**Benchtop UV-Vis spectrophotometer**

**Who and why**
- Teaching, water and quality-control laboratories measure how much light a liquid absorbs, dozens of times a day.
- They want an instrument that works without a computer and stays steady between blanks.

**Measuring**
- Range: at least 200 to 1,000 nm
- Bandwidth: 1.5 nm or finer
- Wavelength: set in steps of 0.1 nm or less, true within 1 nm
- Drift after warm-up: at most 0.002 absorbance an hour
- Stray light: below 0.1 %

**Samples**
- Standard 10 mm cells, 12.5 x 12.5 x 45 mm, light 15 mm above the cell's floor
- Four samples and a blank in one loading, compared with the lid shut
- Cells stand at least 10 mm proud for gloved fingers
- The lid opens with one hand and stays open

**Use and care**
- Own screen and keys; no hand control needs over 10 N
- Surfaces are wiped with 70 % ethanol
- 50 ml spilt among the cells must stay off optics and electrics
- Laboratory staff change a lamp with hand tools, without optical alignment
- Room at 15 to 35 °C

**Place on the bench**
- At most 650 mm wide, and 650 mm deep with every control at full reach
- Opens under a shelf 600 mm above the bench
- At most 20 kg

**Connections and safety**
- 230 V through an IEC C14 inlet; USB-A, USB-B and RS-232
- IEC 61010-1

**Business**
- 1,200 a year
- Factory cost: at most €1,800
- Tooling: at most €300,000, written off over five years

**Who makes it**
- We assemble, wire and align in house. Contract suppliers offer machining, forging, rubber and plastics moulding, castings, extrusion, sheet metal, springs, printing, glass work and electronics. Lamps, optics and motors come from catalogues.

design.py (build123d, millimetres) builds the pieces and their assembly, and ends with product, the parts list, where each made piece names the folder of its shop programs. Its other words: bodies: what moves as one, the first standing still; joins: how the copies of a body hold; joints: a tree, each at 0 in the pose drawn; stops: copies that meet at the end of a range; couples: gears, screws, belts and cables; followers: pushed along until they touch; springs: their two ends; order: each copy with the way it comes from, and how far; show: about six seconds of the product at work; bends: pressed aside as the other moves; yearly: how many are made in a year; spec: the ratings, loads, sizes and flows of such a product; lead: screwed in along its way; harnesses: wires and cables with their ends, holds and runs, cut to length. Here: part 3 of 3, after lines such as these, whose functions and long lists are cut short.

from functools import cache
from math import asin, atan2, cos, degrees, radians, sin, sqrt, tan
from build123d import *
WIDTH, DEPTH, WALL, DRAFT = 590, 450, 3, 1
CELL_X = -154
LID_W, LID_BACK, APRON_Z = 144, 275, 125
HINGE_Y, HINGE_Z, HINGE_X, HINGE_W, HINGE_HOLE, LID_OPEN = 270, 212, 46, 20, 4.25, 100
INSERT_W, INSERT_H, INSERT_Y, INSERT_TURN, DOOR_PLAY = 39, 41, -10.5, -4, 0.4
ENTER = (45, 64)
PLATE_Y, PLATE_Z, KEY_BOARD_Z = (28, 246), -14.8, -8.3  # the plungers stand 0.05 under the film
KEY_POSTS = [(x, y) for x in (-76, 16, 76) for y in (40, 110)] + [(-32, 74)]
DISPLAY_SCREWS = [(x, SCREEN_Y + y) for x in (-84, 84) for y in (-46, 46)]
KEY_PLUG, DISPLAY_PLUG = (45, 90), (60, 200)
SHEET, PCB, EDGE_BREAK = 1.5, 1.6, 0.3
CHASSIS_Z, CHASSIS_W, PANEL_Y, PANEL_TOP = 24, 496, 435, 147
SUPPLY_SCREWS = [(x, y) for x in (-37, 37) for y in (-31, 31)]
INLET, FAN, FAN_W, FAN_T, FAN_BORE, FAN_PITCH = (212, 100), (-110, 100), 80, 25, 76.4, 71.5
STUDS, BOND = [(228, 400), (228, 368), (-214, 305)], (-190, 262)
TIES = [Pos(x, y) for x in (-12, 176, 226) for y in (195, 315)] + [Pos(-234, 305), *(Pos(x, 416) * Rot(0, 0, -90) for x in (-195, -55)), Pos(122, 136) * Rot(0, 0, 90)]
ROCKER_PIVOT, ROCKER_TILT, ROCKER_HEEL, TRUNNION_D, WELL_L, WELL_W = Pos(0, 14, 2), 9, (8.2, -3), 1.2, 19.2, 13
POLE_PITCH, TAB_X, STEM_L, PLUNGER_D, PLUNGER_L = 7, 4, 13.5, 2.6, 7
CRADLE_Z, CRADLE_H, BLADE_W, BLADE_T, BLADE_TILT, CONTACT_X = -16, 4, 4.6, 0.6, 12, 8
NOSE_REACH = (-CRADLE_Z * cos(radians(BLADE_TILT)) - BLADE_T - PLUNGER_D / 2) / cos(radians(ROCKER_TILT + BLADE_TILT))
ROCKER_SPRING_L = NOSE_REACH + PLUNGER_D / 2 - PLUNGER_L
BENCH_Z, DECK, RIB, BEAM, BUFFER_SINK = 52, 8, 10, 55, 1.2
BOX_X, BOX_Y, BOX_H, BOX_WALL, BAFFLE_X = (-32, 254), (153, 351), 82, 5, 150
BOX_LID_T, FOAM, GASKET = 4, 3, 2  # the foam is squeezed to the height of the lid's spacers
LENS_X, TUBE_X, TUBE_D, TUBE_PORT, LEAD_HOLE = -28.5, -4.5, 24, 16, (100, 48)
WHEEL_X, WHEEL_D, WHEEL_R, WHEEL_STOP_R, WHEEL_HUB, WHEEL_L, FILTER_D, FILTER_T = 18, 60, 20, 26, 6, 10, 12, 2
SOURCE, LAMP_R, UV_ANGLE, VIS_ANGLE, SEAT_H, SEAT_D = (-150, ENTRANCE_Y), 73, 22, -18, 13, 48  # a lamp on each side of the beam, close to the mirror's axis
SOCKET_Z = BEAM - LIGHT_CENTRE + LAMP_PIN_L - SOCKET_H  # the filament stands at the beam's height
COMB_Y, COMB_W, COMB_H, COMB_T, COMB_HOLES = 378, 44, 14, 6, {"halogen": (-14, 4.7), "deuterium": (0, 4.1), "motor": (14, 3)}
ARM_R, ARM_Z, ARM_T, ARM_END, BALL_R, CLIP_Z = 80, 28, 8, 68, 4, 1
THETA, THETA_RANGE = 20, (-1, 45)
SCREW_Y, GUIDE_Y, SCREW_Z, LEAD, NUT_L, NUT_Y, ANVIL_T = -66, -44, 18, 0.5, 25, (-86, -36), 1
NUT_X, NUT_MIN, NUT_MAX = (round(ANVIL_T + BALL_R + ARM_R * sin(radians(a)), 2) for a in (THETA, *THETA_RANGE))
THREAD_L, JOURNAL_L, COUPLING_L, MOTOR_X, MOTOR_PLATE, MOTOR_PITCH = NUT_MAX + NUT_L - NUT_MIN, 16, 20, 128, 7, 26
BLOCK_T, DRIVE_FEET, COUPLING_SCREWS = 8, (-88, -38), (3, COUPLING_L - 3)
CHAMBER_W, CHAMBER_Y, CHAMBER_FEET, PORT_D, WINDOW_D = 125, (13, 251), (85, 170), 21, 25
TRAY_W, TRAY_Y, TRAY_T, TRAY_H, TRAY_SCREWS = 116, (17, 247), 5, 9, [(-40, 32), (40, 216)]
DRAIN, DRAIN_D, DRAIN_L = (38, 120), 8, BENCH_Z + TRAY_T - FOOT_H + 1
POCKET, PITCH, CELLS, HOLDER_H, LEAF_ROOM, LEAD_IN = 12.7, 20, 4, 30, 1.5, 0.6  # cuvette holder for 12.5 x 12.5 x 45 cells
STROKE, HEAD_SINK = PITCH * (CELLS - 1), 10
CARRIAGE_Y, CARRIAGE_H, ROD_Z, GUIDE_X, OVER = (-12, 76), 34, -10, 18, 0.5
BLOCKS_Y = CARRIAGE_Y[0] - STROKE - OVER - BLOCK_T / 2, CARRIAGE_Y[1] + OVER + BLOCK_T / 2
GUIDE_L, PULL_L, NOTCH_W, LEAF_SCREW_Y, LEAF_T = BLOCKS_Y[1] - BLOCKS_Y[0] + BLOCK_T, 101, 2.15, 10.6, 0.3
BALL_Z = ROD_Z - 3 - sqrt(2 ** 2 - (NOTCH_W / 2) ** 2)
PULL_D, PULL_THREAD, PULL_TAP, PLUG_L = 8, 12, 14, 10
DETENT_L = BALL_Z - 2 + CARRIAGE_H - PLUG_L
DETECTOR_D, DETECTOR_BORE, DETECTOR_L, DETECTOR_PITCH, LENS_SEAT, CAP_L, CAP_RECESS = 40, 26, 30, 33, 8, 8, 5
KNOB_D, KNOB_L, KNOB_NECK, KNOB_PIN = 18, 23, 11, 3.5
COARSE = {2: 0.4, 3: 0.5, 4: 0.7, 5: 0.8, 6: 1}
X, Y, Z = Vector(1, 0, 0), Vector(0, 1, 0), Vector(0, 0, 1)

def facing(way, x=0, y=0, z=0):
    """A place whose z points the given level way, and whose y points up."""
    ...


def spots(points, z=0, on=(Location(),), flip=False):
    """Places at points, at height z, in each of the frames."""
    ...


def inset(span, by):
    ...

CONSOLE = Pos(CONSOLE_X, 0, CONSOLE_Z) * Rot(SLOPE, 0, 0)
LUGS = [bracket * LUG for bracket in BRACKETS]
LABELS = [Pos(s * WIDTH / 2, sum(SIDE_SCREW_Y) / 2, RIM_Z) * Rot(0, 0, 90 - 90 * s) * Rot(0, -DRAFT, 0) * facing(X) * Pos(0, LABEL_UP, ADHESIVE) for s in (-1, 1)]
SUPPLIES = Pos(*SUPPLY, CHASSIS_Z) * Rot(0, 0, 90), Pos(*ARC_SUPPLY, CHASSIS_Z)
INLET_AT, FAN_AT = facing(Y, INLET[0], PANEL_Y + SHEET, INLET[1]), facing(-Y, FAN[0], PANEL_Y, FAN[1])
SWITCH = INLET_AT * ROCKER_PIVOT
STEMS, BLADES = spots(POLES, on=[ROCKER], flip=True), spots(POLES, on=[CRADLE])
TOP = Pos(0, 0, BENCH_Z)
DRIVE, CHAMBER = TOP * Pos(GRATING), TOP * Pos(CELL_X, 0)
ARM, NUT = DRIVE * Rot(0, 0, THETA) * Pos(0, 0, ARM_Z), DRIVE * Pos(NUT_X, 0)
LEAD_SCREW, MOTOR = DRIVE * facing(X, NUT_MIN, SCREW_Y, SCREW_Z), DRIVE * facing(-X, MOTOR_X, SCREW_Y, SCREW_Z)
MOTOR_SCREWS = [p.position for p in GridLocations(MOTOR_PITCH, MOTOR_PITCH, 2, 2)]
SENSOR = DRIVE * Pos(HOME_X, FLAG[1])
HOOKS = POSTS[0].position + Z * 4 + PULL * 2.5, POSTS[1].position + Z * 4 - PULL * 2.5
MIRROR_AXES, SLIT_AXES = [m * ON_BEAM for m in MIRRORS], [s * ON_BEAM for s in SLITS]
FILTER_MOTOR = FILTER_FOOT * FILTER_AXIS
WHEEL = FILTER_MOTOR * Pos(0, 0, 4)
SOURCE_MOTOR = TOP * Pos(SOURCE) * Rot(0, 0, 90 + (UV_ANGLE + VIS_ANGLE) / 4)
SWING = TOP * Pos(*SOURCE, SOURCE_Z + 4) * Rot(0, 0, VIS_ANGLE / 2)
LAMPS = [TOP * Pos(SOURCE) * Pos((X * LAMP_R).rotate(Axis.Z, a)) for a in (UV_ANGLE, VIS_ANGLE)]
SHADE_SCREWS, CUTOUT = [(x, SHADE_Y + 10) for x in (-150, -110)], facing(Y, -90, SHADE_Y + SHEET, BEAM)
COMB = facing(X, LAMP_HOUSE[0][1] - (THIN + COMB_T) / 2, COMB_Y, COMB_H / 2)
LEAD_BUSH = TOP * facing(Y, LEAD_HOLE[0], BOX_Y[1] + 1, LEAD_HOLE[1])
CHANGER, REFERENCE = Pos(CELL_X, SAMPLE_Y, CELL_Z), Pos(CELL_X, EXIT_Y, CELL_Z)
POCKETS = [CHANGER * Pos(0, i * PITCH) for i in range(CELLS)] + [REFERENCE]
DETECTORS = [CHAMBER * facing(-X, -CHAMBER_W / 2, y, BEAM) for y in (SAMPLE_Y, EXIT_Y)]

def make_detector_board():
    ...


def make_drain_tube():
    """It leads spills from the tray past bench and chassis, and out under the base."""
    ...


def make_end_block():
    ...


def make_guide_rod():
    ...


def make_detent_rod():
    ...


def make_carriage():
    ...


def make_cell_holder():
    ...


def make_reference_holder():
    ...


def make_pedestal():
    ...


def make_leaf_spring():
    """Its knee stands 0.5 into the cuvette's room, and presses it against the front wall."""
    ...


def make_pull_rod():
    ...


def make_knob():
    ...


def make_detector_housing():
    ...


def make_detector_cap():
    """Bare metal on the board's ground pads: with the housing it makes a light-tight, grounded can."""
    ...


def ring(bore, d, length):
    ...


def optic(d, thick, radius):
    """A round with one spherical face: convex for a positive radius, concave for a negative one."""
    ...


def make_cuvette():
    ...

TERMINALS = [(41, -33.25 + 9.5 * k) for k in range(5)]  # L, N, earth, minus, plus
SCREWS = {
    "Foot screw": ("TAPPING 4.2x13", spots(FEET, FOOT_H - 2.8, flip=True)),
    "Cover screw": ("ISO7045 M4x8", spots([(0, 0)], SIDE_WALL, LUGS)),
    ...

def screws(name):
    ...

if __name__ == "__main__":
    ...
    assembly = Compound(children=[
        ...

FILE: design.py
        CHAMBER * Pos(*DRAIN, TRAY_T - DRAIN_L) * make_drain_tube(),  # Drain tube-1
        *spots([(0, y) for y in BLOCKS_Y], on=[CHANGER]) * make_end_block(),  # End block
        CHANGER * facing(Y, -GUIDE_X, BLOCKS_Y[0] - BLOCK_T / 2, ROD_Z) * make_guide_rod(),  # Guide rod-1
        CHANGER * facing(Y, GUIDE_X, BLOCKS_Y[0] - BLOCK_T / 2, ROD_Z) * make_detent_rod(),  # Detent rod-1
        CHANGER * make_carriage(),  # Carriage-1
        CHANGER * Pos(GUIDE_X, 0, BALL_Z) * Sphere(2),  # Detent ball-1
        CHANGER * Pos(GUIDE_X, 0, PLUG_L - CARRIAGE_H) * ring(2.9, 3.9, DETENT_L),  # Detent spring-1
        CHANGER * make_cell_holder(),  # Cell holder-1
        REFERENCE * make_pedestal(),  # Pedestal-1
        REFERENCE * make_reference_holder(),  # Reference holder-1
        *spots([(0, 0)], HOLDER_H, POCKETS) * make_leaf_spring(),  # Leaf spring
        *spots([(0, -0.1)], on=[CHANGER, REFERENCE]) * make_cuvette(),  # Cuvette
        CHANGER * facing(-Y, 0, CARRIAGE_Y[0], ROD_Z) * make_pull_rod(),  # Pull rod-1
        CHANGER * facing(-Y, 0, CARRIAGE_Y[0] - PULL_L, ROD_Z) * make_knob(),  # Knob-1
        CHANGER * Pos(0, CARRIAGE_Y[0] - PULL_L - KNOB_PIN, ROD_Z - 5) * ring(1.2, 2, 10),  # Knob pin-1
        *DETECTORS * make_detector_housing(),  # Detector housing
        *spots([(0, 0)], LENS_SEAT, DETECTORS, True) * optic(20, 7.5, 11.5),  # Detector lens
        *spots([(0, 0)], DETECTOR_L + PCB, DETECTORS, True) * make_detector_board(),  # Detector board
        *spots([(0, 0)], DETECTOR_L + PCB, DETECTORS) * make_detector_cap(),  # Detector cap
        *screws("Foot screw"),  # Foot screw
        *screws("Cover screw"),  # Cover screw
        *screws("Roof screw"),  # Roof screw
        *screws("Chassis screw"),  # Chassis screw
        *screws("Insert screw"),  # Insert screw
        *screws("Console screw"),  # Console screw
        *screws("Hinge screw"),  # Hinge screw
        *screws("Display screw"),  # Display screw
        *screws("Key board screw"),  # Key board screw
        *screws("Main board screw"),  # Main board screw
        *screws("Supply screw"),  # Supply screw
        *screws("Fan screw"),  # Fan screw
        *screws("Buffer screw"),  # Buffer screw
        *screws("Bench screw"),  # Bench screw
        *screws("Stand screw"),  # Stand screw
        *screws("Slit screw"),  # Slit screw
        *screws("Tilt screw"),  # Tilt screw
        *screws("Housing screw"),  # Housing screw
        *screws("Grating screw"),  # Grating screw
        *screws("Grating jack screw"),  # Grating jack screw
        *screws("Stand jack screw"),  # Stand jack screw
        *screws("Drive screw"),  # Drive screw
        *screws("Motor screw"),  # Motor screw
        *screws("Sensor screw"),  # Sensor screw
        *screws("Bracket screw"),  # Bracket screw
        *screws("Filter motor screw"),  # Filter motor screw
        *screws("Source motor screw"),  # Source motor screw
        *screws("Lamp screw"),  # Lamp screw
        *screws("Socket screw"),  # Socket screw
        *screws("Stop screw"),  # Stop screw
        *screws("Shade screw"),  # Shade screw
        *screws("Cut-out screw"),  # Cut-out screw
        *screws("Hood screw"),  # Hood screw
        *screws("Bond screw"),  # Bond screw
        *screws("Box screw"),  # Box screw
        *screws("Box lid screw"),  # Box lid screw
        *screws("Chamber screw"),  # Chamber screw
        *screws("Tray screw"),  # Tray screw
        *screws("Block screw"),  # Block screw
        *screws("Holder screw"),  # Holder screw
        *screws("Leaf screw"),  # Leaf screw
        *screws("Detector screw"),  # Detector screw
        *screws("Detector board screw"),  # Detector board screw
        *screws("Rod set screw"),  # Rod set screw
        *screws("Guide set screw"),  # Guide set screw
        *screws("Arm set screw"),  # Arm set screw
        *screws("Coupling set screw"),  # Coupling set screw
        *screws("Wheel set screw"),  # Wheel set screw
        *screws("Source set screw"),  # Source set screw
        *screws("Detent plug"),  # Detent plug
    ])


def made(name, material, finish, **more):
    return {name: {"folder": name.lower().replace(" ", "_"), "material": material, "finish": finish, **more}}


def unit(name, material, finish, grams, **more):
    return {"bought": name, "material": material, "finish": finish, "grams": grams, **more}


def threads(d, z0, z1, points=((0, 0),), male=False, pitch=None):
    return [{"male": male, "d": d, "pitch": pitch or COARSE[d], "from": [*tuple(p)[:2], z0], "to": [*tuple(p)[:2], z1]} for p in points]


def point(frame, x=0, y=0, z=0):
    return [round(v, 3) for v in (frame * Pos(x, y, z)).position]


def way(frame, x=0, y=0, z=1):
    return [round(v, 5) for v in (frame * Pos(x, y, z)).position - frame.position]


def each(name, *numbers):
    return [f"{name}-{n}" for n in numbers or (1,)]


def put(copies, side=Z, travel=120):
    return {"put": copies.split(", ") if isinstance(copies, str) else copies, "from": side, "travel": travel}


def fasten(name, *numbers):
    """Steps that drive these screws, one step for each direction."""
    standard, places = SCREWS[name]
    sides = {}
    for n in numbers or range(1, len(places) + 1):
        sides.setdefault(tuple(way(places[n - 1])), []).append(f"{name}-{n}")
    return [put(copies, side, float(standard.split("x")[1]) + 2) for side, copies in sides.items()]


def group(name, steps, side=Z, travel=120):
    return [{"group": name, "steps": steps}, put([f"@{name}"], side, travel)]


def joint(name, kind, on, at, axis, span=None, **more):
    return {"name": name, "type": kind, "on": on, "moves": name, "at": at, "axis": axis, **({"range": span} if span else {}), **more}


BAR, PROFILE, FOLDED, BLACK = "aluminium 6061-T6", "aluminium 6063-T6", "aluminium 5052-H32", "black anodised aluminium"
STAINLESS, STRIP, GALVANISED = "stainless steel 303", "stainless spring steel 301", "galvanised steel DX51D"
WHITE, SLATE = "#f6f5f3 plastic", "#3f5660 plastic"
STEPPER, GEARED_STEPPER = "NEMA 14 stepper motor with leads, 0.8 A, 0.18 N m", "28 mm geared stepper motor with leads, 12 V 1.4 W, 1:64, 0.034 N m"
MAINS_INLET = "IEC appliance inlet with switch and fuse, C14, 10 A, snap-in, 1.5 mm, fitted with a 5 x 20 fuse T2A, rocker 3 N, on springs of 0.6 N/mm, free length 12"
AXIAL_FAN = "axial fan 80 x 80 x 25, 12 V, 64 m3/h"
MOUNT, TACT = "rubber buffer mount 20 x 20 M6, two tapped holes", "tactile dome switch 6 x 6 x 7, surface mount, 2.6 N"
DEUTERIUM = "deuterium lamp 80 V 24 W, silica bulb on a pre-aligned flange"
NUT_RANGE = [NUT_MIN - NUT_X, NUT_MAX - NUT_X]
WHEEL_RANGE = inset((-150, 210), round(2 * degrees(asin(1.5 / WHEEL_STOP_R)), 1))
SWING_RANGE = [0, (UV_ANGLE - VIS_ANGLE) / 2]
FILTERS = {"UV filter": ("UG11", "#2a1838"), "Blue filter": ("BG39", "#4aa8c0"), "Yellow filter": ("GG420", "#e8e090"),
           "Orange filter": ("OG570", "#d87018"), "Red filter": ("RG715", "#581010")}  # from 320, 380, 450, 600 and 780 nm; the open hole serves below 320
TWO, THREE, FOUR, FIVE, SIX = (range(1, n + 1) for n in range(2, 7))
NORMAL, GLASSES = Vector(way(CONSOLE)), [f"{name}-1" for name in FILTERS]
INLET_PARTS = ["Mains inlet-1", "Mains rocker-1", *each("Rocker spring", *TWO), *each("Rocker plunger", *TWO), *each("Contact blade", *TWO)]
CLICKS = [[f"Rocker plunger-{n}", f"Contact blade-{n}"] for n in TWO]

PIECES = {
    **made("Base", "ABS V0", SLATE), **made("Cover", "ABS V0", WHITE), **made("Lid", "ABS", SLATE), **made("Front insert", "ABS", WHITE),
    **made("Hinge block", BAR, BLACK), **made("Keypad", "PC", "#c8ccd6 plastic"), **made("Warning label", "PC", "#f2c21a plastic"), **made("Knob", "acetal (POM)", "black plastic"), **made("Screen window", "PC", "clear"),
    **made("Console plate", GALVANISED, "zinc steel"), **made("Chassis", GALVANISED, "zinc steel"),
    **made("Cover bracket", GALVANISED, "zinc steel"), **made("Hinge strip", GALVANISED, "zinc steel"),
    **made("Key board", "FR4", "green plastic"), **made("Main board", "FR4", "green plastic"), **made("Detector board", "FR4", "black plastic"),
    **made("Bench", "aluminium A356", "black paint"), **made("Monochromator box", "aluminium A356", "black paint"), **made("Box gasket", "foam", "black rubber"),
    **made("Box lid", FOLDED, BLACK), **made("Splitter hood", FOLDED, BLACK), **made("Lamp cover", FOLDED, BLACK),
    **made("Chamber left", FOLDED, BLACK), **made("Chamber right", FOLDED, BLACK), **made("Lamp shade", FOLDED, BLACK), **made("Lead comb", "silicone", "black rubber"), **made("Tray strip", "silicone", "black rubber"),
    **made("Optic stand", PROFILE, BLACK), **made("Mirror stand", PROFILE, BLACK), **made("Grating holder", PROFILE, BLACK), **made("Filter bracket", PROFILE, BLACK),
    **made("Mirror plate", BAR, BLACK), **made("Spindle housing", BAR, BLACK), **made("Bearing spacer", BAR, "aluminium"),
    **made("Sine arm", BAR, BLACK, threads=[{"male": False, "d": 3, "pitch": 0.5, "from": [0, -ARM_END, ARM_T / 2], "to": [0, 9 - ARM_END, ARM_T / 2]}]),
    **made("Bearing block", BAR, BLACK), **made("Motor plate", BAR, BLACK), **made("Filter wheel", BAR, BLACK), **made("Source holder", BAR, BLACK),
    **made("Light tube", BAR, BLACK), **made("Swing stop", BAR, BLACK), **made("Detector cap", BAR, "aluminium"), **made("Drain tube", "PVC", "black plastic"),
    **made("Spill tray", BAR, BLACK), **made("End block", BAR, BLACK), **made("Cell holder", BAR, BLACK),
    **made("Reference holder", BAR, BLACK), **made("Pedestal", BAR, BLACK), **made("Detector housing", BAR, BLACK),
    **made("Carriage", "acetal (POM)", "black plastic", threads=[{"male": False, "d": 6, "pitch": 1, "from": [0, CARRIAGE_Y[0], ROD_Z], "to": [0, CARRIAGE_Y[0] + PULL_TAP, ROD_Z]}]),
    **made("Drive nut", "brass C360", "brass", threads=[{"male": False, "d": 8, "pitch": LEAD, "from": [0, SCREW_Y, SCREW_Z], "to": [NUT_L, SCREW_Y, SCREW_Z]}]),
    **made("Lead screw", STAINLESS, "stainless steel", threads=threads(8, 0.5, THREAD_L - 2, male=True, pitch=LEAD)),
    **made("Ball stud", "stainless steel 420", "stainless steel", threads=threads(3, 8, 18, male=True)),
    **made("Pull rod", STAINLESS, "stainless steel", threads=threads(6, -2, -PULL_THREAD, male=True)),
    **made("Spindle", STAINLESS, "stainless steel"), **made("Spring post", STAINLESS, "stainless steel"), **made("Nut guide", STAINLESS, "stainless steel"),
    **made("Guide rod", STAINLESS, "stainless steel"), **made("Detent rod", STAINLESS, "stainless steel"),
    **made("Slit", STRIP, "blackened steel"), **made("Anvil", STRIP, "stainless steel"), **made("Leaf spring", STRIP, "stainless steel", flexible=True),
    **made("Tilt spring", "stainless steel 304", "stainless steel"), **made("Arm spring", "stainless steel 304", "stainless steel"),
    **made("Detent spring", "stainless steel 304", "stainless steel"), **made("Window", "quartz glass", "clear"),
    **{name: unit(f"optical filter glass {glass}, 12 x 2, polished", "glass", f"{colour} clear", 0.6) for name, (glass, colour) in FILTERS.items()},
    "Cuvette": unit("quartz cuvette 12.5 x 12.5 x 45, 10 mm path", "quartz glass", "clear", 6, prop=True),
    "Display": unit("7 inch TFT display module 800 x 480, serial, 5 V 2.5 W", "glass", "#141c24 plastic", 230, threads=threads(3, PLATE_Z, PLATE_Z + 6, DISPLAY_SCREWS)),
    "Grating": unit("plane holographic grating 1200 lines/mm, 30 x 30 x 6", "glass", "chrome", 14),
    "Concave mirror": unit("concave mirror 32 mm, f 200, UV aluminium", "glass", "chrome", 12),
    "Source mirror": unit("concave mirror 25 mm, f 50, UV aluminium", "glass", "chrome", 8),
    "Folding mirror": unit("plane mirror 25 x 2, UV aluminium", "glass", "chrome", 2.5),
    "Beam splitter": unit("plate beam splitter 25 x 2, fused silica, 50:50", "quartz glass", "clear", 2.2),
    "Exit lens": unit("fused silica lens 12 mm, plano-convex, f 40", "quartz glass", "clear", 0.6),
    "Relay lens": unit("fused silica lens 25 mm, plano-convex, f 60", "quartz glass", "clear", 3.5),  # it images the slit in the cuvette
    "Detector lens": unit("fused silica lens 20 mm, plano-convex, f 25", "quartz glass", "clear", 3),
    "Deuterium lamp": unit(DEUTERIUM, "quartz glass", "clear", 25), "Deuterium lamp flange": unit(DEUTERIUM, "aluminium", "aluminium", 30),
    "Halogen lamp": unit("halogen lamp 12 V 20 W, G4, light centre 19.5", "quartz glass", "clear", 2),
    "Lamp socket": unit("ceramic lamp socket G4 with flange and leads", "steatite", "white plastic", 15),
    "Home sensor": unit("slotted photo-interrupter, 5 mm gap, with leads", "PC", "black plastic", 2),
    "Power supply": unit("enclosed power supply 230 V to 12 V 50 W, 99 x 82 x 30", "aluminium", "aluminium", 230, threads=threads(3, 0, 3, SUPPLY_SCREWS)),
    "Deuterium supply": unit("enclosed deuterium lamp power supply, 230 V to 80 V, 300 mA 30 W, 120 x 76 x 40", "aluminium", "aluminium", 350, threads=threads(3, 0, 3, SUPPLY_SCREWS)),
    "Wavelength motor": unit(STEPPER, "steel", "black paint", 166, threads=threads(3, 0, -4, MOTOR_SCREWS)), "Wavelength motor shaft": unit(STEPPER, STAINLESS, "steel", 4),
    "Geared stepper": unit(GEARED_STEPPER, "zinc steel", "zinc steel", 39), "Geared stepper shaft": unit(GEARED_STEPPER, "steel", "steel", 2),
    "Mains inlet": unit(MAINS_INLET, "PA6", "black plastic", 27), "Mains rocker": unit(MAINS_INLET, "PC", "red plastic", 1.5),
    "Rocker plunger": unit(MAINS_INLET, "PA6", "white plastic", 0.04), "Contact blade": unit(MAINS_INLET, "brass C260", "brass", 0.4),
    "Rocker spring": unit(MAINS_INLET, "stainless steel 304", "stainless steel", 0.06),
    "Fan": unit(AXIAL_FAN, "PBT-GF30", "black plastic", 45), "Fan rotor": unit(AXIAL_FAN, "PBT-GF30", "dark grey plastic", 35),
    "Thermal cut-out": unit("KSD301 disc thermostat, 90 C, normally closed, 10 A", "phenolic", "black plastic", 6),
    "Lamp spacer": unit("ceramic spacer, bore 3.2, outside 8, 13 long", "steatite", "white plastic", 1.5),
    "Socket spacer": unit("ceramic spacer, bore 3.2, outside 8, 17 long", "steatite", "white plastic", 2),
    "Coupling": unit("helical beam coupling 16 x 20, bores 5 and 5, for set screws", "aluminium", "aluminium", 9,
                     threads=[{"male": False, "d": 3, "pitch": 0.5, "from": [0, 8, z], "to": [0, 2, z]} for z in COUPLING_SCREWS]),
    "Knob pin": unit("spring pin ISO 8752, 2 x 10", "spring steel", "blackened steel", 0.15),
    "Enter switch": unit(TACT, "PA6", "black plastic", 0.25), "Enter button": unit(TACT, "acetal (POM)", "grey plastic", 0.06),
    "Buffer": unit(MOUNT, "rubber", "black rubber", 5.6, flexible=True), "Buffer plate": unit(MOUNT, "zinc steel", "zinc steel", 5.8, threads=threads(6, 0, 6, pitch=1)),
    "Lid spacer": unit("round spacer M3 x 2, bore 3.2, outside 6, nylon", "PA6", "white plastic", 0.046),
    "Drag washer": unit("felt washer 9 x 14 x 5, self-adhesive", "felt", "grey felt", 0.15),
    "Lead bush": unit("rubber cable bush for a 10 mm hole, 5.5 mm bore", "rubber", "black rubber", 0.9),
    "Foot": unit("low rubber foot 20 x 7, screw hole M4, 9 kg", "rubber", "black rubber", 3.4),
    "Board standoff": unit("brass hexagon standoff M3 x 40, male-female", "brass", "brass", 9, threads=threads(3, 0, -6, male=True) + threads(3, 40, 34)),
    "Motor standoff": unit("brass hexagon standoff M3 x 20, male-female", "brass", "brass", 4.5, threads=threads(3, 0, -6, male=True) + threads(3, 20, 14)),
    **{name: {"bought": standard} for name, (standard, _) in SCREWS.items()},
    **{name: {"bought": standard} for name, standard in {
        "Hinge pin": "ISO2338 4x30", "Home flag": "ISO2338 3x14", "Wheel stop": "ISO2338 3x8", "Cover nut": "CLINCH M4",
        "Key standoff": "STANDOFF M3x8", "Earth stud": "STUD M4x12", "Earth nut": "ISO10511 M4", "Cut-out nut": "ISO4032 M3", "Ear washer": "ISO7089 M3", "Standoff nut": "ISO4032 M3",
        "Stud lock nut": "ISO4032 M3", "Spindle clip": "DIN6799 6", "Detent ball": "BALL 4", "Spindle bearing outer": "BEARING 688",
        "Spindle bearing inner": "BEARING 688", "Screw bearing outer": "BEARING 685", "Screw bearing inner": "BEARING 685"}.items()},
}

WAVELENGTH_DRIVE = [
    *group("spindle", [put("Spindle-1"), put("Spindle bearing outer-2, Spindle bearing inner-2", -Z), put("Bearing spacer-1", -Z),
                       put("Spindle bearing outer-1, Spindle bearing inner-1", -Z), put("Spindle clip-1", way(ARM, -1, 0, 0), 20), put("Spindle housing-1", -Z)]),
    *fasten("Housing screw"), put("Home sensor-1"), *fasten("Sensor screw"),
    *group("screw drive", [
        put("Motor plate-1"), put("Spring post-2"), put("Wavelength motor-1, Wavelength motor shaft-1", X), *fasten("Motor screw"), put("Coupling-1", -X),
        *group("screw", [put("Lead screw-1"), *group("nut", [put("Drive nut-1"), put("Anvil-1", -X), put("Home flag-1", -Z)], -X),
                         put("Screw bearing outer-2, Screw bearing inner-2", X), put("Bearing block-2", X),
                         *group("end bearing", [put("Bearing block-1"), put("Screw bearing outer-1, Screw bearing inner-1", -X)], -X)], -X),
        put("Nut guide-1", -X, 140), *fasten("Guide set screw"), *fasten("Coupling set screw")]),
    *fasten("Drive screw"),
    *group("arm", [put("Sine arm-1"), put("Spring post-1"),
                   *group("ball", [put("Ball stud-1"), put("Stud lock nut-1", way(ARM, 0, 1, 0))], way(ARM, 0, -1, 0)),
                   *group("grating mount", [put("Grating holder-1"), *fasten("Grating jack screw")]), *fasten("Grating screw"), put("Grating-1", way(ARM, 1, 0, 0))]),
    *fasten("Arm set screw"), put("Arm spring-1")]

MONOCHROMATOR = [
    *[step for n, axis in enumerate(MIRROR_AXES, 1) for step in group(f"mirror {n}", [
        put(each("Mirror stand", n)), put(each("Tilt spring", *range(3 * n - 2, 3 * n + 1)), way(axis)), put(each("Mirror plate", n), way(axis)),
        *fasten("Tilt screw", *range(3 * n - 2, 3 * n + 1)), put(each("Concave mirror", n), way(axis))])],
    *[step for n in TWO for step in group(f"slit {n}", [put(each("Optic stand", n)), put(each("Slit", n), X), *fasten("Slit screw", 2 * n - 1, 2 * n)])],
    put("Optic stand-3, Optic stand-4"), *fasten("Stand screw"), *fasten("Stand jack screw"), put("Beam splitter-1, Folding mirror-1"),
    *group("filters", [put("Filter bracket-1"), put("Wheel stop-2", -X), put("Geared stepper-1, Geared stepper shaft-1", X),
                       put("Ear washer-1, Ear washer-2", X), *fasten("Filter motor screw"),
                       *group("wheel", [put("Filter wheel-1"), put("Wheel stop-1", X), put(GLASSES, -X)], -X), *fasten("Wheel set screw")]),
    *fasten("Bracket screw"), *group("box", [put("Monochromator box-1"), put(each("Light tube", *TWO), X, 20), put("Exit lens-1", -X), put("Lead bush-1", Y)]), *fasten("Box screw")]
LIGHT_SOURCE = [
    put(each("Motor standoff", *TWO)), put("Geared stepper-2, Geared stepper shaft-2"), put("Ear washer-3, Ear washer-4"), *fasten("Source motor screw"),
    put("Drag washer-1"), put("Source holder-1"), *fasten("Source set screw"),
    put("Source mirror-1"), put(each("Swing stop", *TWO)), *fasten("Stop screw"), put("Lead comb-1"),
    *group("shade", [put("Lamp shade-1"), put("Thermal cut-out-1", Y), *fasten("Cut-out screw"), put(each("Cut-out nut", *TWO), -Y, 10)]), *fasten("Shade screw"),
    put(each("Lamp spacer", *TWO)), put("Deuterium lamp flange-1, Deuterium lamp-1"), *fasten("Lamp screw"),
    put(each("Socket spacer", *TWO)), put("Lamp socket-1"), *fasten("Socket screw"), put("Halogen lamp-1")]
SAMPLE_CHAMBER = [
    *group("detectors", [put("Chamber left-1"), put("Window-1, Window-2", X, 20),
                         *[step for n in TWO for step in group(f"detector {n}", [put(each("Detector housing", n)), put(each("Detector lens", n), X)], -X)],
                         *fasten("Detector screw"), put(each("Detector board", *TWO), -X), put(each("Detector cap", *TWO), -X), *fasten("Detector board screw")]),
    *group("right wall", [put("Chamber right-1"), put(each("Relay lens", *TWO), X, 20)], Z, 180), *fasten("Chamber screw"),
    *group("changer", [put("Carriage-1"), put("Guide rod-1, Detent rod-1", -Y, 180), put("Detent ball-1", -Z), put("Detent spring-1", -Z), *fasten("Detent plug"),
                       put("End block-1", -Y), put("End block-2", Y), put("Spill tray-1", -Z), put("Pedestal-1"), *fasten("Block screw"), *fasten("Rod set screw"),
                       put("Cell holder-1, Reference holder-1"), *fasten("Holder screw"), put(each("Leaf spring", *FIVE)), *fasten("Leaf screw")], Z, 180),
    *fasten("Tray screw"), put("Tray strip-1", Z, 30)]
ELECTRICS = [
    put("Chassis-1"), put(each("Earth stud", *THREE), -Z), put(INLET_PARTS, Y), put("Fan-1, Fan rotor-1", -Y), *fasten("Fan screw"),
    put("Power supply-1, Deuterium supply-1"), *fasten("Supply screw"), put(each("Board standoff", *SIX)),
    put(each("Standoff nut", *SIX), -Z), {"put": ["Main board-1"], "path": [Y * -9, Z * 90]}, *fasten("Main board screw"), put(each("Earth nut", *TWO), Z, 15)]
TOP_COVER = [
    put("Cover-1"), *[step for n, lug in enumerate(LUGS, 1) for step in group(f"bracket {n}", [put(each("Cover bracket", n)), put(each("Cover nut", n), way(lug, z=-1), 10)], -Z, 150)],
    *fasten("Roof screw"),
    *group("console", [put("Console plate-1"), put(each("Key standoff", *range(1, len(KEY_POSTS) + 1)), -NORMAL), put("Display-1", NORMAL), *fasten("Display screw"),
                       put("Key board-1", NORMAL), put("Enter switch-1, Enter button-1", NORMAL), *fasten("Key board screw")], -Z, 200),
    *fasten("Console screw"), put("Screen window-1"), put("Keypad-1"), *[put(each("Warning label", n), way(label)) for n, label in enumerate(LABELS, 1)],
    *group("lid", [put("Lid-1"), put(each("Hinge block", *TWO), -Z), put("Hinge pin-1", -X, 40), put("Hinge pin-2", X, 40)]), put("Hinge strip-1", -Z, 160), *fasten("Hinge screw")]


def socket(ref, on="Main board-1", **more):
    return {"board": on, "ref": ref, **more}


def terminal(on, by, frame, at, out, row=None, **more):
    """An end on a bought unit, placed in that unit's frame."""
    return {"on": on, "by": by, "at": point(frame, *at), "out": way(frame, *out), **({"row": way(frame, *row)} if row else {}), **more}


def tie(n):
    return {"tie": "Chassis-1", "at": point(TIES[n], z=CHASSIS_Z + 3), "along": way(TIES[n], *Y)}


def stuck(on, at, along):
    return {"by": "tape", "on": on, "at": at, "along": along}


def wires(a, b, size, amps, cores):
    """Pin to pin, from "net colour, net colour"."""
    return [[net, f"{a}.{n}", f"{b}.{n}", f"{size} {colour}", amps] for n, (net, colour) in enumerate((c.split() for c in cores.split(", ")), 1)]


def harness(name, after, ends, runs, cores, **holds):
    return {"name": name, "after": after, "ends": ends, "holds": holds, "runs": runs, "wires": cores}


def earth(n):
    return terminal(f"Earth stud-{n}", "ring M4", Pos(STUDS[n - 1]), Z * CHASSIS_Z, -Y)


def inlet_tabs(y, pitch):
    return terminal("Mains inlet-1", "spade 4.8", INLET_AT, (0, y, -26), -Z, X, pitch=pitch)


def switch_tabs(x):
    """One tab of each pole: the cradles' at +x, the fixed contacts' at -x."""
    return terminal("Mains inlet-1", "spade 4.8", INLET_AT, (x, ROCKER_PIVOT.position.Y, -26), -Z, Y, pitch=POLE_PITCH)


def comb(lead):
    return {"by": "Lead comb-1", "at": point(TOP * COMB, COMB_HOLES[lead][0], 0, COMB_T / 2), "along": X}


def arc_socket(by, x):
    return terminal("Deuterium supply-1", by, SUPPLIES[1], (x, 42, 13), Y, X)


MAINS, PE, PHASES = "L brown, N blue", "PE green-yellow", "FUSED red, {0}1 orange, {0}2 yellow, {0}3 pink, {0}4 blue"
ARC_LEADS = "AWG22 silicone 600 V", 1.2, "ANODE red, CATHODE black, HEATER blue"
FLOOR, ROOF = BENCH_Z + 2.5, BENCH_Z + BOX_H + GASKET + BOX_LID_T
LAMP_PLUG = Pos(-18, 300, ROOF + 7)
HARNESSES = [
    harness("Switch link", "Earth nut-1", {"in": inlet_tabs(-15.5, 14), "switch": switch_tabs(-TAB_X)}, [["in", 45, "switch"]], wires("in", "switch", "0.75 mm2", 0.6, "L0 brown, N0 blue")),
    harness("Earth", "Earth nut-1", {"in": inlet_tabs(-11.5, 7), "stud": earth(1)}, [["in", 90, "stud"]], wires("in", "stud", "0.75 mm2", 0, PE)),
    harness("Mains", "Earth nut-1",
            {"switch": switch_tabs(TAB_X), "stud": earth(2), "arc": arc_socket("JST VH 3", 40),
             "supply": terminal("Power supply-1", "fork", SUPPLIES[0], (*TERMINALS[1], 17), X, Y, pitch=9.5)},
            [{"via": ["switch", 150, [214, 378, 100], [216, 366, 42], "rear", 125, "front", 90, "supply"], "cover": "sleeve"}, ["stud", 45, "rear"],
             {"via": ["supply", 150, [208, 138, 62], [180, 134, 74], "link", 60, "arc"], "cover": "sleeve"}],
            wires("switch", "supply", "0.75 mm2", 0.6, MAINS) + [["PE", "stud.1", "supply.3", "0.75 mm2 green-yellow"]] + wires("supply", "arc", "0.75 mm2", 0.3, f"{MAINS}, {PE}"),
            front=tie(4), rear=tie(5), link=tie(9)),
    harness("12 V", "Earth nut-1", {"supply": terminal("Power supply-1", "fork", SUPPLIES[0], (TERMINALS[0][0], 0, 17), X, -Y, pitch=9.5), "main": socket("J1")},
            [["supply", 80, [183, 144, 28], "front", 125, "rear", 150, [189, 362, 32], [191, 378, 60], [186, 380, 95], "main"]], wires("supply", "main", "AWG18", 3.5, "+12V red, GND black"), front=tie(2), rear=tie(3)),
    harness("Fan", "Earth nut-1", {"fan": terminal("Fan-1", "lead", FAN_AT, (FAN_W / 2, 12, 2), X), "main": socket("J7")},
            [["fan", 45, "pad", 130, [30, 400, 105], "main"]], wires("fan", "main", "AWG26", 0.18, "FUSED red, GND black"), pad=stuck("Chassis-1", [-30, PANEL_Y - 1.2, 105], X)),
    harness("Bench earth", "Bond screw-1", {"bench": terminal("Bond screw-1", "ring M3", TOP, BOND, -X), "stud": earth(3)}, [["bench", 60, "stud"]], wires("bench", "stud", "0.75 mm2", 0, PE)),
    harness("Lamp enable", "Earth nut-1", {"enable": arc_socket("JST PH 2", -45), "main": socket("J6")},
            [["enable", 90, "front", 122, "rear", 140, [-17, 372, 30], [-19, 386, 60], [-17, 380, 84], "main"]],
            wires("enable", "main", "AWG26", 0.01, "ARC red, UV violet"), front=tie(0), rear=tie(1)),
    harness("Deuterium lamp", "Box lid screw-1",  # the lamp's own leads and plug, sleeved for the striking voltage
            {"plug": terminal("Box lid-1", "Mini-Fit 2x2", LAMP_PLUG, (0, 0, 0), Y, X, mates="Deuterium feed.plug"),
             "lamp": terminal("Deuterium lamp flange-1", "lead", LAMPS[0] * Rot(0, 0, 45), (15.5, 0, SEAT_H + 10), X)},
            [{"via": ["plug", 150, [-20, 362, 140], [-21, 376, 85], "comb", 52, "lamp"], "cover": "sleeve"}], wires("plug", "lamp", *ARC_LEADS), comb=comb("deuterium")),
    harness("Deuterium feed", "Box lid screw-1",
            {"arc": arc_socket("Mini-Fit 2x2", 0), "plug": terminal("Box lid-1", "Mini-Fit 2x2", LAMP_PLUG, (0, 0, 0), -Y, X, mates="Deuterium lamp.plug")},
            [{"via": ["arc", 105, [20, 138, 48], "wall", 75, [-14, 146, 142], "front", 73, "rear", 46, "plug"], "cover": "sleeve"}], wires("arc", "plug", *ARC_LEADS),
            wall=stuck("Monochromator box-1", [-10, BOX_Y[0] - 3.3, 100], Z), **{name: stuck("Box lid-1", [LAMP_PLUG.position.X, y, ROOF + 2.5], Y) for name, y in (("front", 175), ("rear", 245))}),
    harness("Halogen lamp", "Bond screw-1",  # the cut-out feeds the halogen lamp and the deuterium supply's enable
            {"lamp": terminal("Lamp socket-1", "lead", LAMPS[1], (8.5, 0, SOCKET_Z + 14), X), "main": socket("J5"),
             "cutout": terminal("Thermal cut-out-1", "flag", TOP * CUTOUT, (0, 0, 16), -Y, X, pitch=12)},
            [["lamp", 110, [-48, 300, 74], [-52, 345, 62], "comb", 85, [-22, 364, 80], [-8, 366, 100], "main"], ["cutout", 90, [-80, 388, 80], [-60, 370, 75], "comb"]],
            [[net, f"main.{n}", end, f"AWG20 silicone {colour}", 1.7] for n, (net, end, colour) in enumerate(
                [("+12V", "cutout.1", "red"), ("LAMPS", "cutout.2", "orange"), ("LAMPS", "lamp.1", "white"), ("VIS", "lamp.2", "grey")], 1)], comb=comb("halogen")),
    harness("Source mirror", "Bond screw-1", {"motor": terminal("Geared stepper-2", "lead", SOURCE_MOTOR, (0, -25, 8), -Y), "main": socket("J8")},  # in the shadow of the lamp's flange
            [{"via": ["motor", 46, "pad", 115, [-54, 325, FLOOR], [-58, 380, FLOOR], "comb", 135, [-24, 392, 80], [10, 380, 112], "main"], "cover": "sleeve"}],
            wires("motor", "main", "AWG26 PTFE", 0.1, PHASES.format("S")), pad=stuck("Bench-1", [-82, 313, FLOOR], X), comb=comb("motor")),
    harness("Monochromator", "Bond screw-1",
            {"motor": terminal("Wavelength motor-1", "lead", MOTOR, (-17.5, -8, -28), -X), "wheel": terminal("Geared stepper-1", "lead", FILTER_MOTOR, (0, -23, -18), -Z),
             "home": terminal("Home sensor-1", "lead", SENSOR, (0, 13, 1.5), Y), **{ref: socket(ref, fitted_in_place=True) for ref in ("J9", "J10", "J11")}},
            [["motor", 150, [135, 236, FLOOR], "pad"], ["home", 110, "pad"], ["wheel", 90, [75, 280, FLOOR], "pad"],
             {"via": ["pad", 75, [100, 332, 80], "wall"], "cover": "sleeve"}, ["wall", 65, "J9"], ["wall", 45, "J10"], ["wall", 50, "J11"]],
            wires("motor", "J11", "AWG26", 0.8, "A2 black, A1 green, B1 red, B2 blue") + wires("wheel", "J9", "AWG26", 0.1, PHASES.format("F"))
            + wires("home", "J10", "AWG26", 0.02, "LED red, HOME white, GND black"),
            pad=stuck("Bench-1", [LEAD_HOLE[0], 300, FLOOR], Y), wall={"by": "Lead bush-1", "at": point(LEAD_BUSH, z=-3), "along": Y}),
    harness("Detectors", "Bond screw-1",
            {"sample": socket("J1", "Detector board-1", keyed="by length"), "blank": socket("J1", "Detector board-2", keyed="by length"), "J3": socket("J3"), "J4": socket("J4")},
            [{"via": ["sample", 150, [-270, 132, 115], "front", 75, "wall"], "cover": "twisted"}, {"via": ["blank", 140, [-268, 228, 105], "wall"], "cover": "twisted"},
             ["wall", 85, "side", 140, [-233, 390, 27], "corner", 145, "rear", 110, [-24, 408, 50], [-20, 398, 85], "J3"], ["rear", 105, [-22, 415, 50], [-19, 412, 86], "J4"]],
            wires("sample", "J3", "AWG26", 0.01, "VA red, LIGHT>SAMPLE white, GND black, RANGE blue") + wires("blank", "J4", "AWG26", 0.01, "VA red, LIGHT>BLANK yellow, GND black, RANGE blue"),
            side=tie(6), corner=tie(7), rear=tie(8), **{name: stuck("Chamber left-1", point(CHAMBER, -CHAMBER_W / 2 - 1.6, y, 15), Y) for name, y in (("front", 170), ("wall", 240))}),
    harness("Console", "Box lid screw-1",
            {"display": terminal("Display-1", "JST XH 4", CONSOLE, (*DISPLAY_PLUG, PLATE_Z - 7), -Z, X), "keys": socket("J1", "Key board-1"), "J12": socket("J12"), "J13": socket("J13")},
            [{"via": ["display", 250, [120, 190, 165], [85, 215, 160], [130, 225, 152], "middle"], "cover": "twisted"}, ["middle", 80, "rear", 115, "J12"], ["rear", 125, "J13"],
             {"via": ["keys", 250, [135, 70, 110], [165, 110, 85], "front"], "cover": "twisted"}, ["front", 90, "middle"]],  # slack to lift the cover and reach in
            wires("display", "J12", "AWG24", 0.5, "+5V red, LCD_IN yellow, LCD_OUT white, GND black") + wires("keys", "J13", "AWG26", 0.01, "+3V3 orange, SCL green, SDA blue, GND black"),
            **{name: stuck("Box lid-1", [165, y, ROOF + 2], Y) for name, y in (("front", 175), ("middle", 260), ("rear", 335))})]


def act(name, moves, grip, at, by, *curve):
    return {"act": name, "joint": moves, "from": curve[0][0], "to": curve[-1][0], "grip": grip, "at": at, "hold": "Base-1", "by": by, "curve": curve, "source": "worked"}


LID_GRIP = "lid", "Lid-1", [CELL_X, INSERT_Y, APRON_Z], []
CELL_GRIP = "sample", "Cuvette-1", point(CHANGER, z=40), [["Leaf spring-1", "Cuvette-1"]]
SPEC = {
    "size": [WIDTH, 486, 247], "grams": 17000, "volts": 230, "watts": 100, "range_c": [15, 35], "wetted": each("Cuvette", *TWO), "meets": ["water", "ethanol"],
    "mates": [["Cell holder-1", "cuvette holder"], ["Cuvette-1", "cuvette"]],
    "work": [{"drive": "lead", "by": "motor", "out": "nut", "travel": 58, "newtons": 8, "rated": 180}],
    "acts": [
        act("switch on", "mains", "Mains rocker-1", point(SWITCH, 7, 0, 4), [*each("Rocker spring", *TWO), *CLICKS],
            [0, 0], [0.3, 3.6], [7.4, 2.8], [ROCKER_TILT, 0.8], [10.6, -1], [17.7, -1.7], [2 * ROCKER_TILT, 3]),
        act("open the lid", *LID_GRIP, [0, 0.9], [30, 0.8], [60, 0.55], [90, 0.1], [LID_OPEN, -0.05]),
        act("put in a cuvette", *CELL_GRIP, [HOLDER_H + 5, -0.06], [20, -0.06], [18, 0.75], [0, 0.75]),
        act("shut the lid", *LID_GRIP, [LID_OPEN, 0.05], [90, -0.1], [60, -0.55], [30, -0.8], [0, -0.9]),
        act("key press", "enter", "Enter button-1", point(CONSOLE, *ENTER), ["the bought switch's dome", "Keypad-1"], [0, 0.4], [0.12, 3.9], [0.2, 3.2], [0.25, 4]),
        act("pull the rod one click", "changer", "Knob-1", point(CHANGER, 0, CARRIAGE_Y[0] - PULL_L - KNOB_L + KNOB_D / 2, ROD_Z),
            ["Detent spring-1", ["Detent ball-1", "Detent rod-1"]], [0, 0], [0.2, 5], [1.1, 1.5], [18.9, 1.5], [19.7, -0.5], [PITCH, 0]),
        act("take out the cuvette", *CELL_GRIP, [0, 0.9], [18, 0.9], [20, 0.06], [HOLDER_H + 5, 0.06])]}

product = {
    "name": "Benchtop UV-Vis spectrophotometer",
    "yearly": 1200,
    "pieces": PIECES,
    "bodies": {
        "frame": ["Base-1"],
        "lid": ["Lid-1"],
        "changer": ["Carriage-1", "Cell holder-1", "Pull rod-1", "Knob-1", "Knob pin-1", "Detent plug-1", "Detent spring-1", *each("Holder screw", *TWO),
                    *each("Leaf spring", *FOUR), *each("Leaf screw", *FOUR)],
        "detent": ["Detent ball-1"], "sample": ["Cuvette-1"], "blank": ["Cuvette-2"],
        "lead": ["Lead screw-1", "Wavelength motor shaft-1", "Coupling-1", *each("Coupling set screw", *TWO), *each("Screw bearing inner", *TWO)],
        "nut": ["Drive nut-1", "Anvil-1", "Home flag-1"],
        "grating": ["Spindle-1", "Spindle clip-1", *each("Spindle bearing inner", *TWO), "Sine arm-1", "Arm set screw-1", "Ball stud-1", "Stud lock nut-1",
                    "Spring post-1", "Grating holder-1", "Grating-1", "Grating screw-1", *each("Grating jack screw", *THREE)],
        "filter": ["Filter wheel-1", "Geared stepper shaft-1", "Wheel set screw-1", "Wheel stop-1", *GLASSES],
        "source": ["Source holder-1", "Geared stepper shaft-2", "Source set screw-1", "Source mirror-1"],
        "fan": ["Fan rotor-1"], "mains": ["Mains rocker-1", *each("Rocker spring", *TWO)], "enter": ["Enter button-1"],
        **{f"plunger {n}": each("Rocker plunger", n) for n in TWO}, **{f"blade {n}": each("Contact blade", n) for n in TWO}},
    "joins": [
        *[[f"Hinge pin-{n}", f"Hinge block-{n}", "press"] for n in TWO], *[[f"Cover nut-{n}", f"Cover bracket-{n}", "press"] for n in FOUR],
        *[[c, "Console plate-1", "press"] for c in each("Key standoff", *range(1, len(KEY_POSTS) + 1))], *[[c, "Chassis-1", "press"] for c in each("Earth stud", *THREE)],
        # Bearings sit in retaining compound.
        *[[c, "Spindle housing-1", "glue"] for c in each("Spindle bearing outer", *TWO)], *[[c, "Spindle-1", "glue"] for c in each("Spindle bearing inner", *TWO)],
        *[[f"Screw bearing outer-{n}", f"Bearing block-{n}", "glue"] for n in TWO], *[[c, "Lead screw-1", "glue"] for c in each("Screw bearing inner", *TWO)],
        ["Spindle clip-1", "Spindle-1", "snap"], ["Knob pin-1", "Pull rod-1", "press"], ["Knob pin-1", "Knob-1", "press"],
        ["Spring post-1", "Sine arm-1", "press"], ["Spring post-2", "Motor plate-1", "press"], ["Home flag-1", "Drive nut-1", "press"],
        ["Wheel stop-1", "Filter wheel-1", "press"], ["Wheel stop-2", "Filter bracket-1", "press"],
        ["Halogen lamp-1", "Lamp socket-1", "press"], ["Lead bush-1", "Monochromator box-1", "press"], ["Mains inlet-1", "Chassis-1", "snap"], ["Enter switch-1", "Key board-1", "solder"],
        *[[f"Tilt screw-{n}", f"Mirror stand-{(n + 2) // 3}", "glue"] for n in SIX],  # locking varnish, after alignment
        *[[f"{name} set screw-1", f"{hub}-1", "glue"] for name, hub in  # thread locker
          (("Arm", "Sine arm"), ("Wheel", "Filter wheel"), ("Source", "Source holder"))], *[[c, "Coupling-1", "glue"] for c in each("Coupling set screw", *TWO)],
        ["Screen window-1", "Cover-1", "glue"], ["Keypad-1", "Screen window-1", "glue"], ["Anvil-1", "Drive nut-1", "glue"], ["Drain tube-1", "Spill tray-1", "glue"],
        *[["Tray strip-1", c, "glue"] for c in ("Spill tray-1", "Chamber left-1", "Chamber right-1")], *[[c, "Cover-1", "glue"] for c in each("Warning label", *TWO)],
        ["Lead comb-1", "Bench-1", "glue"], *[[c, "Monochromator box-1", "glue"] for c in each("Light tube", *TWO)],
        ["Keypad-1", "Cover-1", "glue"], ["Drag washer-1", "Geared stepper-2", "glue"], ["Grating-1", "Grating holder-1", "glue"], ["Source mirror-1", "Source holder-1", "glue"],
        ["Beam splitter-1", "Optic stand-3", "glue"], ["Folding mirror-1", "Optic stand-4", "glue"], ["Exit lens-1", "Light tube-2", "glue"],
        *[[f"Concave mirror-{n}", f"Mirror plate-{n}", "glue"] for n in TWO], *[[f"Detector lens-{n}", f"Detector housing-{n}", "glue"] for n in TWO],
        *[[c, "Filter wheel-1", "glue"] for c in GLASSES], *[[c, "Chamber left-1", "glue"] for c in each("Window", *TWO)], *[[c, "Chamber right-1", "glue"] for c in each("Relay lens", *TWO)]],
    "joints": [
        joint("lid", "hinge", "frame", [CELL_X, HINGE_Y, HINGE_Z], -X, [0, LID_OPEN]),
        joint("changer", "slide", "frame", point(CHANGER, z=ROD_Z), -Y, [-OVER, STROKE + OVER], holds_by=["Detent ball-1", "Detent rod-1"]),
        joint("detent", "slide", "changer", point(CHANGER, GUIDE_X, 0, BALL_Z), -Z, [0, 0.35]),
        joint("sample", "slide", "changer", point(CHANGER), Z, [0, HOLDER_H + 5], loose=True, after={"lid": LID_OPEN}),
        joint("blank", "slide", "frame", point(REFERENCE), Z, [0, HOLDER_H + 5], loose=True, after={"lid": LID_OPEN}),
        joint("lead", "hinge", "frame", point(LEAD_SCREW), -X, [x * 360 / LEAD for x in NUT_RANGE]),
        joint("nut", "slide", "frame", point(NUT, 0, SCREW_Y, SCREW_Z), X, NUT_RANGE),
        joint("grating", "hinge", "frame", point(ARM), Z, [a - THETA for a in THETA_RANGE]),
        joint("filter", "hinge", "frame", point(WHEEL), way(WHEEL), WHEEL_RANGE, holds_by=["Geared stepper shaft-1", "Geared stepper-1"]),
        joint("source", "hinge", "frame", point(SWING), Z, SWING_RANGE, holds_by=["Drag washer-1", "Source holder-1"]),  # the felt keeps the holder on its stop
        joint("fan", "hinge", "frame", point(FAN_AT), way(FAN_AT)),
        joint("mains", "hinge", "frame", point(SWITCH), Z, [0, 2 * ROCKER_TILT], holds_by=CLICKS[0]),
        *[joint(f"blade {n}", "hinge", "frame", point(blade), -Z, [0, 2 * BLADE_TILT]) for n, blade in enumerate(BLADES, 1)],
        *[joint(f"plunger {n}", "slide", "mains", point(stem, z=NOSE_REACH), way(stem, z=-1), [0, 1]) for n, stem in enumerate(STEMS, 1)],
        joint("enter", "slide", "frame", point(CONSOLE, *ENTER), -NORMAL, [0, 0.25])],
    "stops": [{"joint": name, "at": at, "between": pair.split(", ")} for name, at, pair in [
        ("lid", 0, "Lid-1, Cover-1"), ("lid", LID_OPEN, "Lid-1, Cover-1"), ("changer", -OVER, "Carriage-1, End block-2"), ("changer", STROKE + OVER, "Carriage-1, End block-1"),
        ("nut", NUT_RANGE[0], "Drive nut-1, Bearing block-1"), ("nut", NUT_RANGE[1], "Drive nut-1, Bearing block-2"),
        *[("filter", a, "Wheel stop-1, Wheel stop-2") for a in WHEEL_RANGE], *[("source", a, f"Source holder-1, Swing stop-{n}") for n, a in zip(TWO, SWING_RANGE)],
        *[("mains", a, "Mains rocker-1, Mains inlet-1") for a in (0, 2 * ROCKER_TILT)],
        *[(f"blade {n}", a, f"Contact blade-{n}, Mains inlet-1") for n in TWO for a in (0, 2 * BLADE_TILT)]]],
    "couples": [{"follows": "nut", "drive": "lead", "ratio": LEAD / 360, "between": ["Drive nut-1", "Lead screw-1"]}],
    "followers": [{"joint": "grating", "between": ["Ball stud-1", "Anvil-1"], "toward": 1},
                  {"joint": "detent", "between": ["Detent ball-1", "Detent rod-1"], "toward": -1},
                  *[{"joint": f"plunger {n}", "between": pair, "toward": -1} for n, pair in enumerate(CLICKS, 1)],
                  *[{"joint": f"blade {n}", "between": pair[::-1], "toward": 1} for n, pair in enumerate(CLICKS, 1)]],
    "bends": [["Leaf spring-1", "Cuvette-1"], ["Leaf spring-5", "Cuvette-2"]],
    "springs": [{"copy": "Arm spring-1", "from": ["grating", HOOKS[0]], "to": ["frame", HOOKS[1]]},
                {"copy": "Detent spring-1", "from": ["changer", point(CHANGER, GUIDE_X, 0, PLUG_L - CARRIAGE_H)], "to": ["detent", point(CHANGER, GUIDE_X, 0, BALL_Z - 2)]},
                *[{"copy": f"Rocker spring-{n}", "from": ["mains", point(stem)], "to": [f"plunger {n}", point(stem, z=ROCKER_SPRING_L)]} for n, stem in enumerate(STEMS, 1)]],
    "order": [
        put("Base-1"), put(each("Foot", *SIX), -Z), *fasten("Foot screw"),
        *group("chassis", [*ELECTRICS, *group("optics", [
            put("Bench-1"), *[put([f"Buffer-{n}", *each("Buffer plate", n, n + 4)], -Z) for n in FOUR], *fasten("Bench screw"),
            *WAVELENGTH_DRIVE, *MONOCHROMATOR, *LIGHT_SOURCE, *SAMPLE_CHAMBER, put("Splitter hood-1"), *fasten("Hood screw", 3, 4)], Z, 150), *fasten("Buffer screw"), *fasten("Bond screw"),
            put("Earth nut-3", Z, 15), put("Box gasket-1"), put(each("Lid spacer", *FIVE)), put("Box lid-1"), *fasten("Box lid screw"), put("Lamp cover-1"), *fasten("Hood screw", 1, 2)], Z, 180),
        *fasten("Chassis screw"), put("Drain tube-1", Z, 220), put("Front insert-1"), *fasten("Insert screw"), put(each("Cuvette", *TWO)), *group("cover", TOP_COVER, Z, 200), *fasten("Cover screw"),
        *group("rod", [put("Pull rod-1"), put("Knob-1", -Y), put("Knob pin-1", Z, 20)], -Y)],
    "show": [{"move": {"mains": 2 * ROCKER_TILT}, "seconds": 0.2}, {"light": True, "seconds": 0.3}, {"move": {"lid": LID_OPEN}, "seconds": 1},
             {"move": {"sample": HOLDER_H + 5}, "seconds": 0.5}, {"move": {"sample": 0}, "seconds": 0.5}, {"move": {"changer": STROKE}, "seconds": 1},
             {"move": {"lid": 0}, "seconds": 0.8}, {"move": {"changer": 0}, "seconds": 0.6},
             {"move": {"lead": -12000, "filter": 120, "source": SWING_RANGE[1], "fan": 1440}, "seconds": 1.5, "steady": True}],
    "harnesses": HARNESSES,
    "spec": SPEC,
}
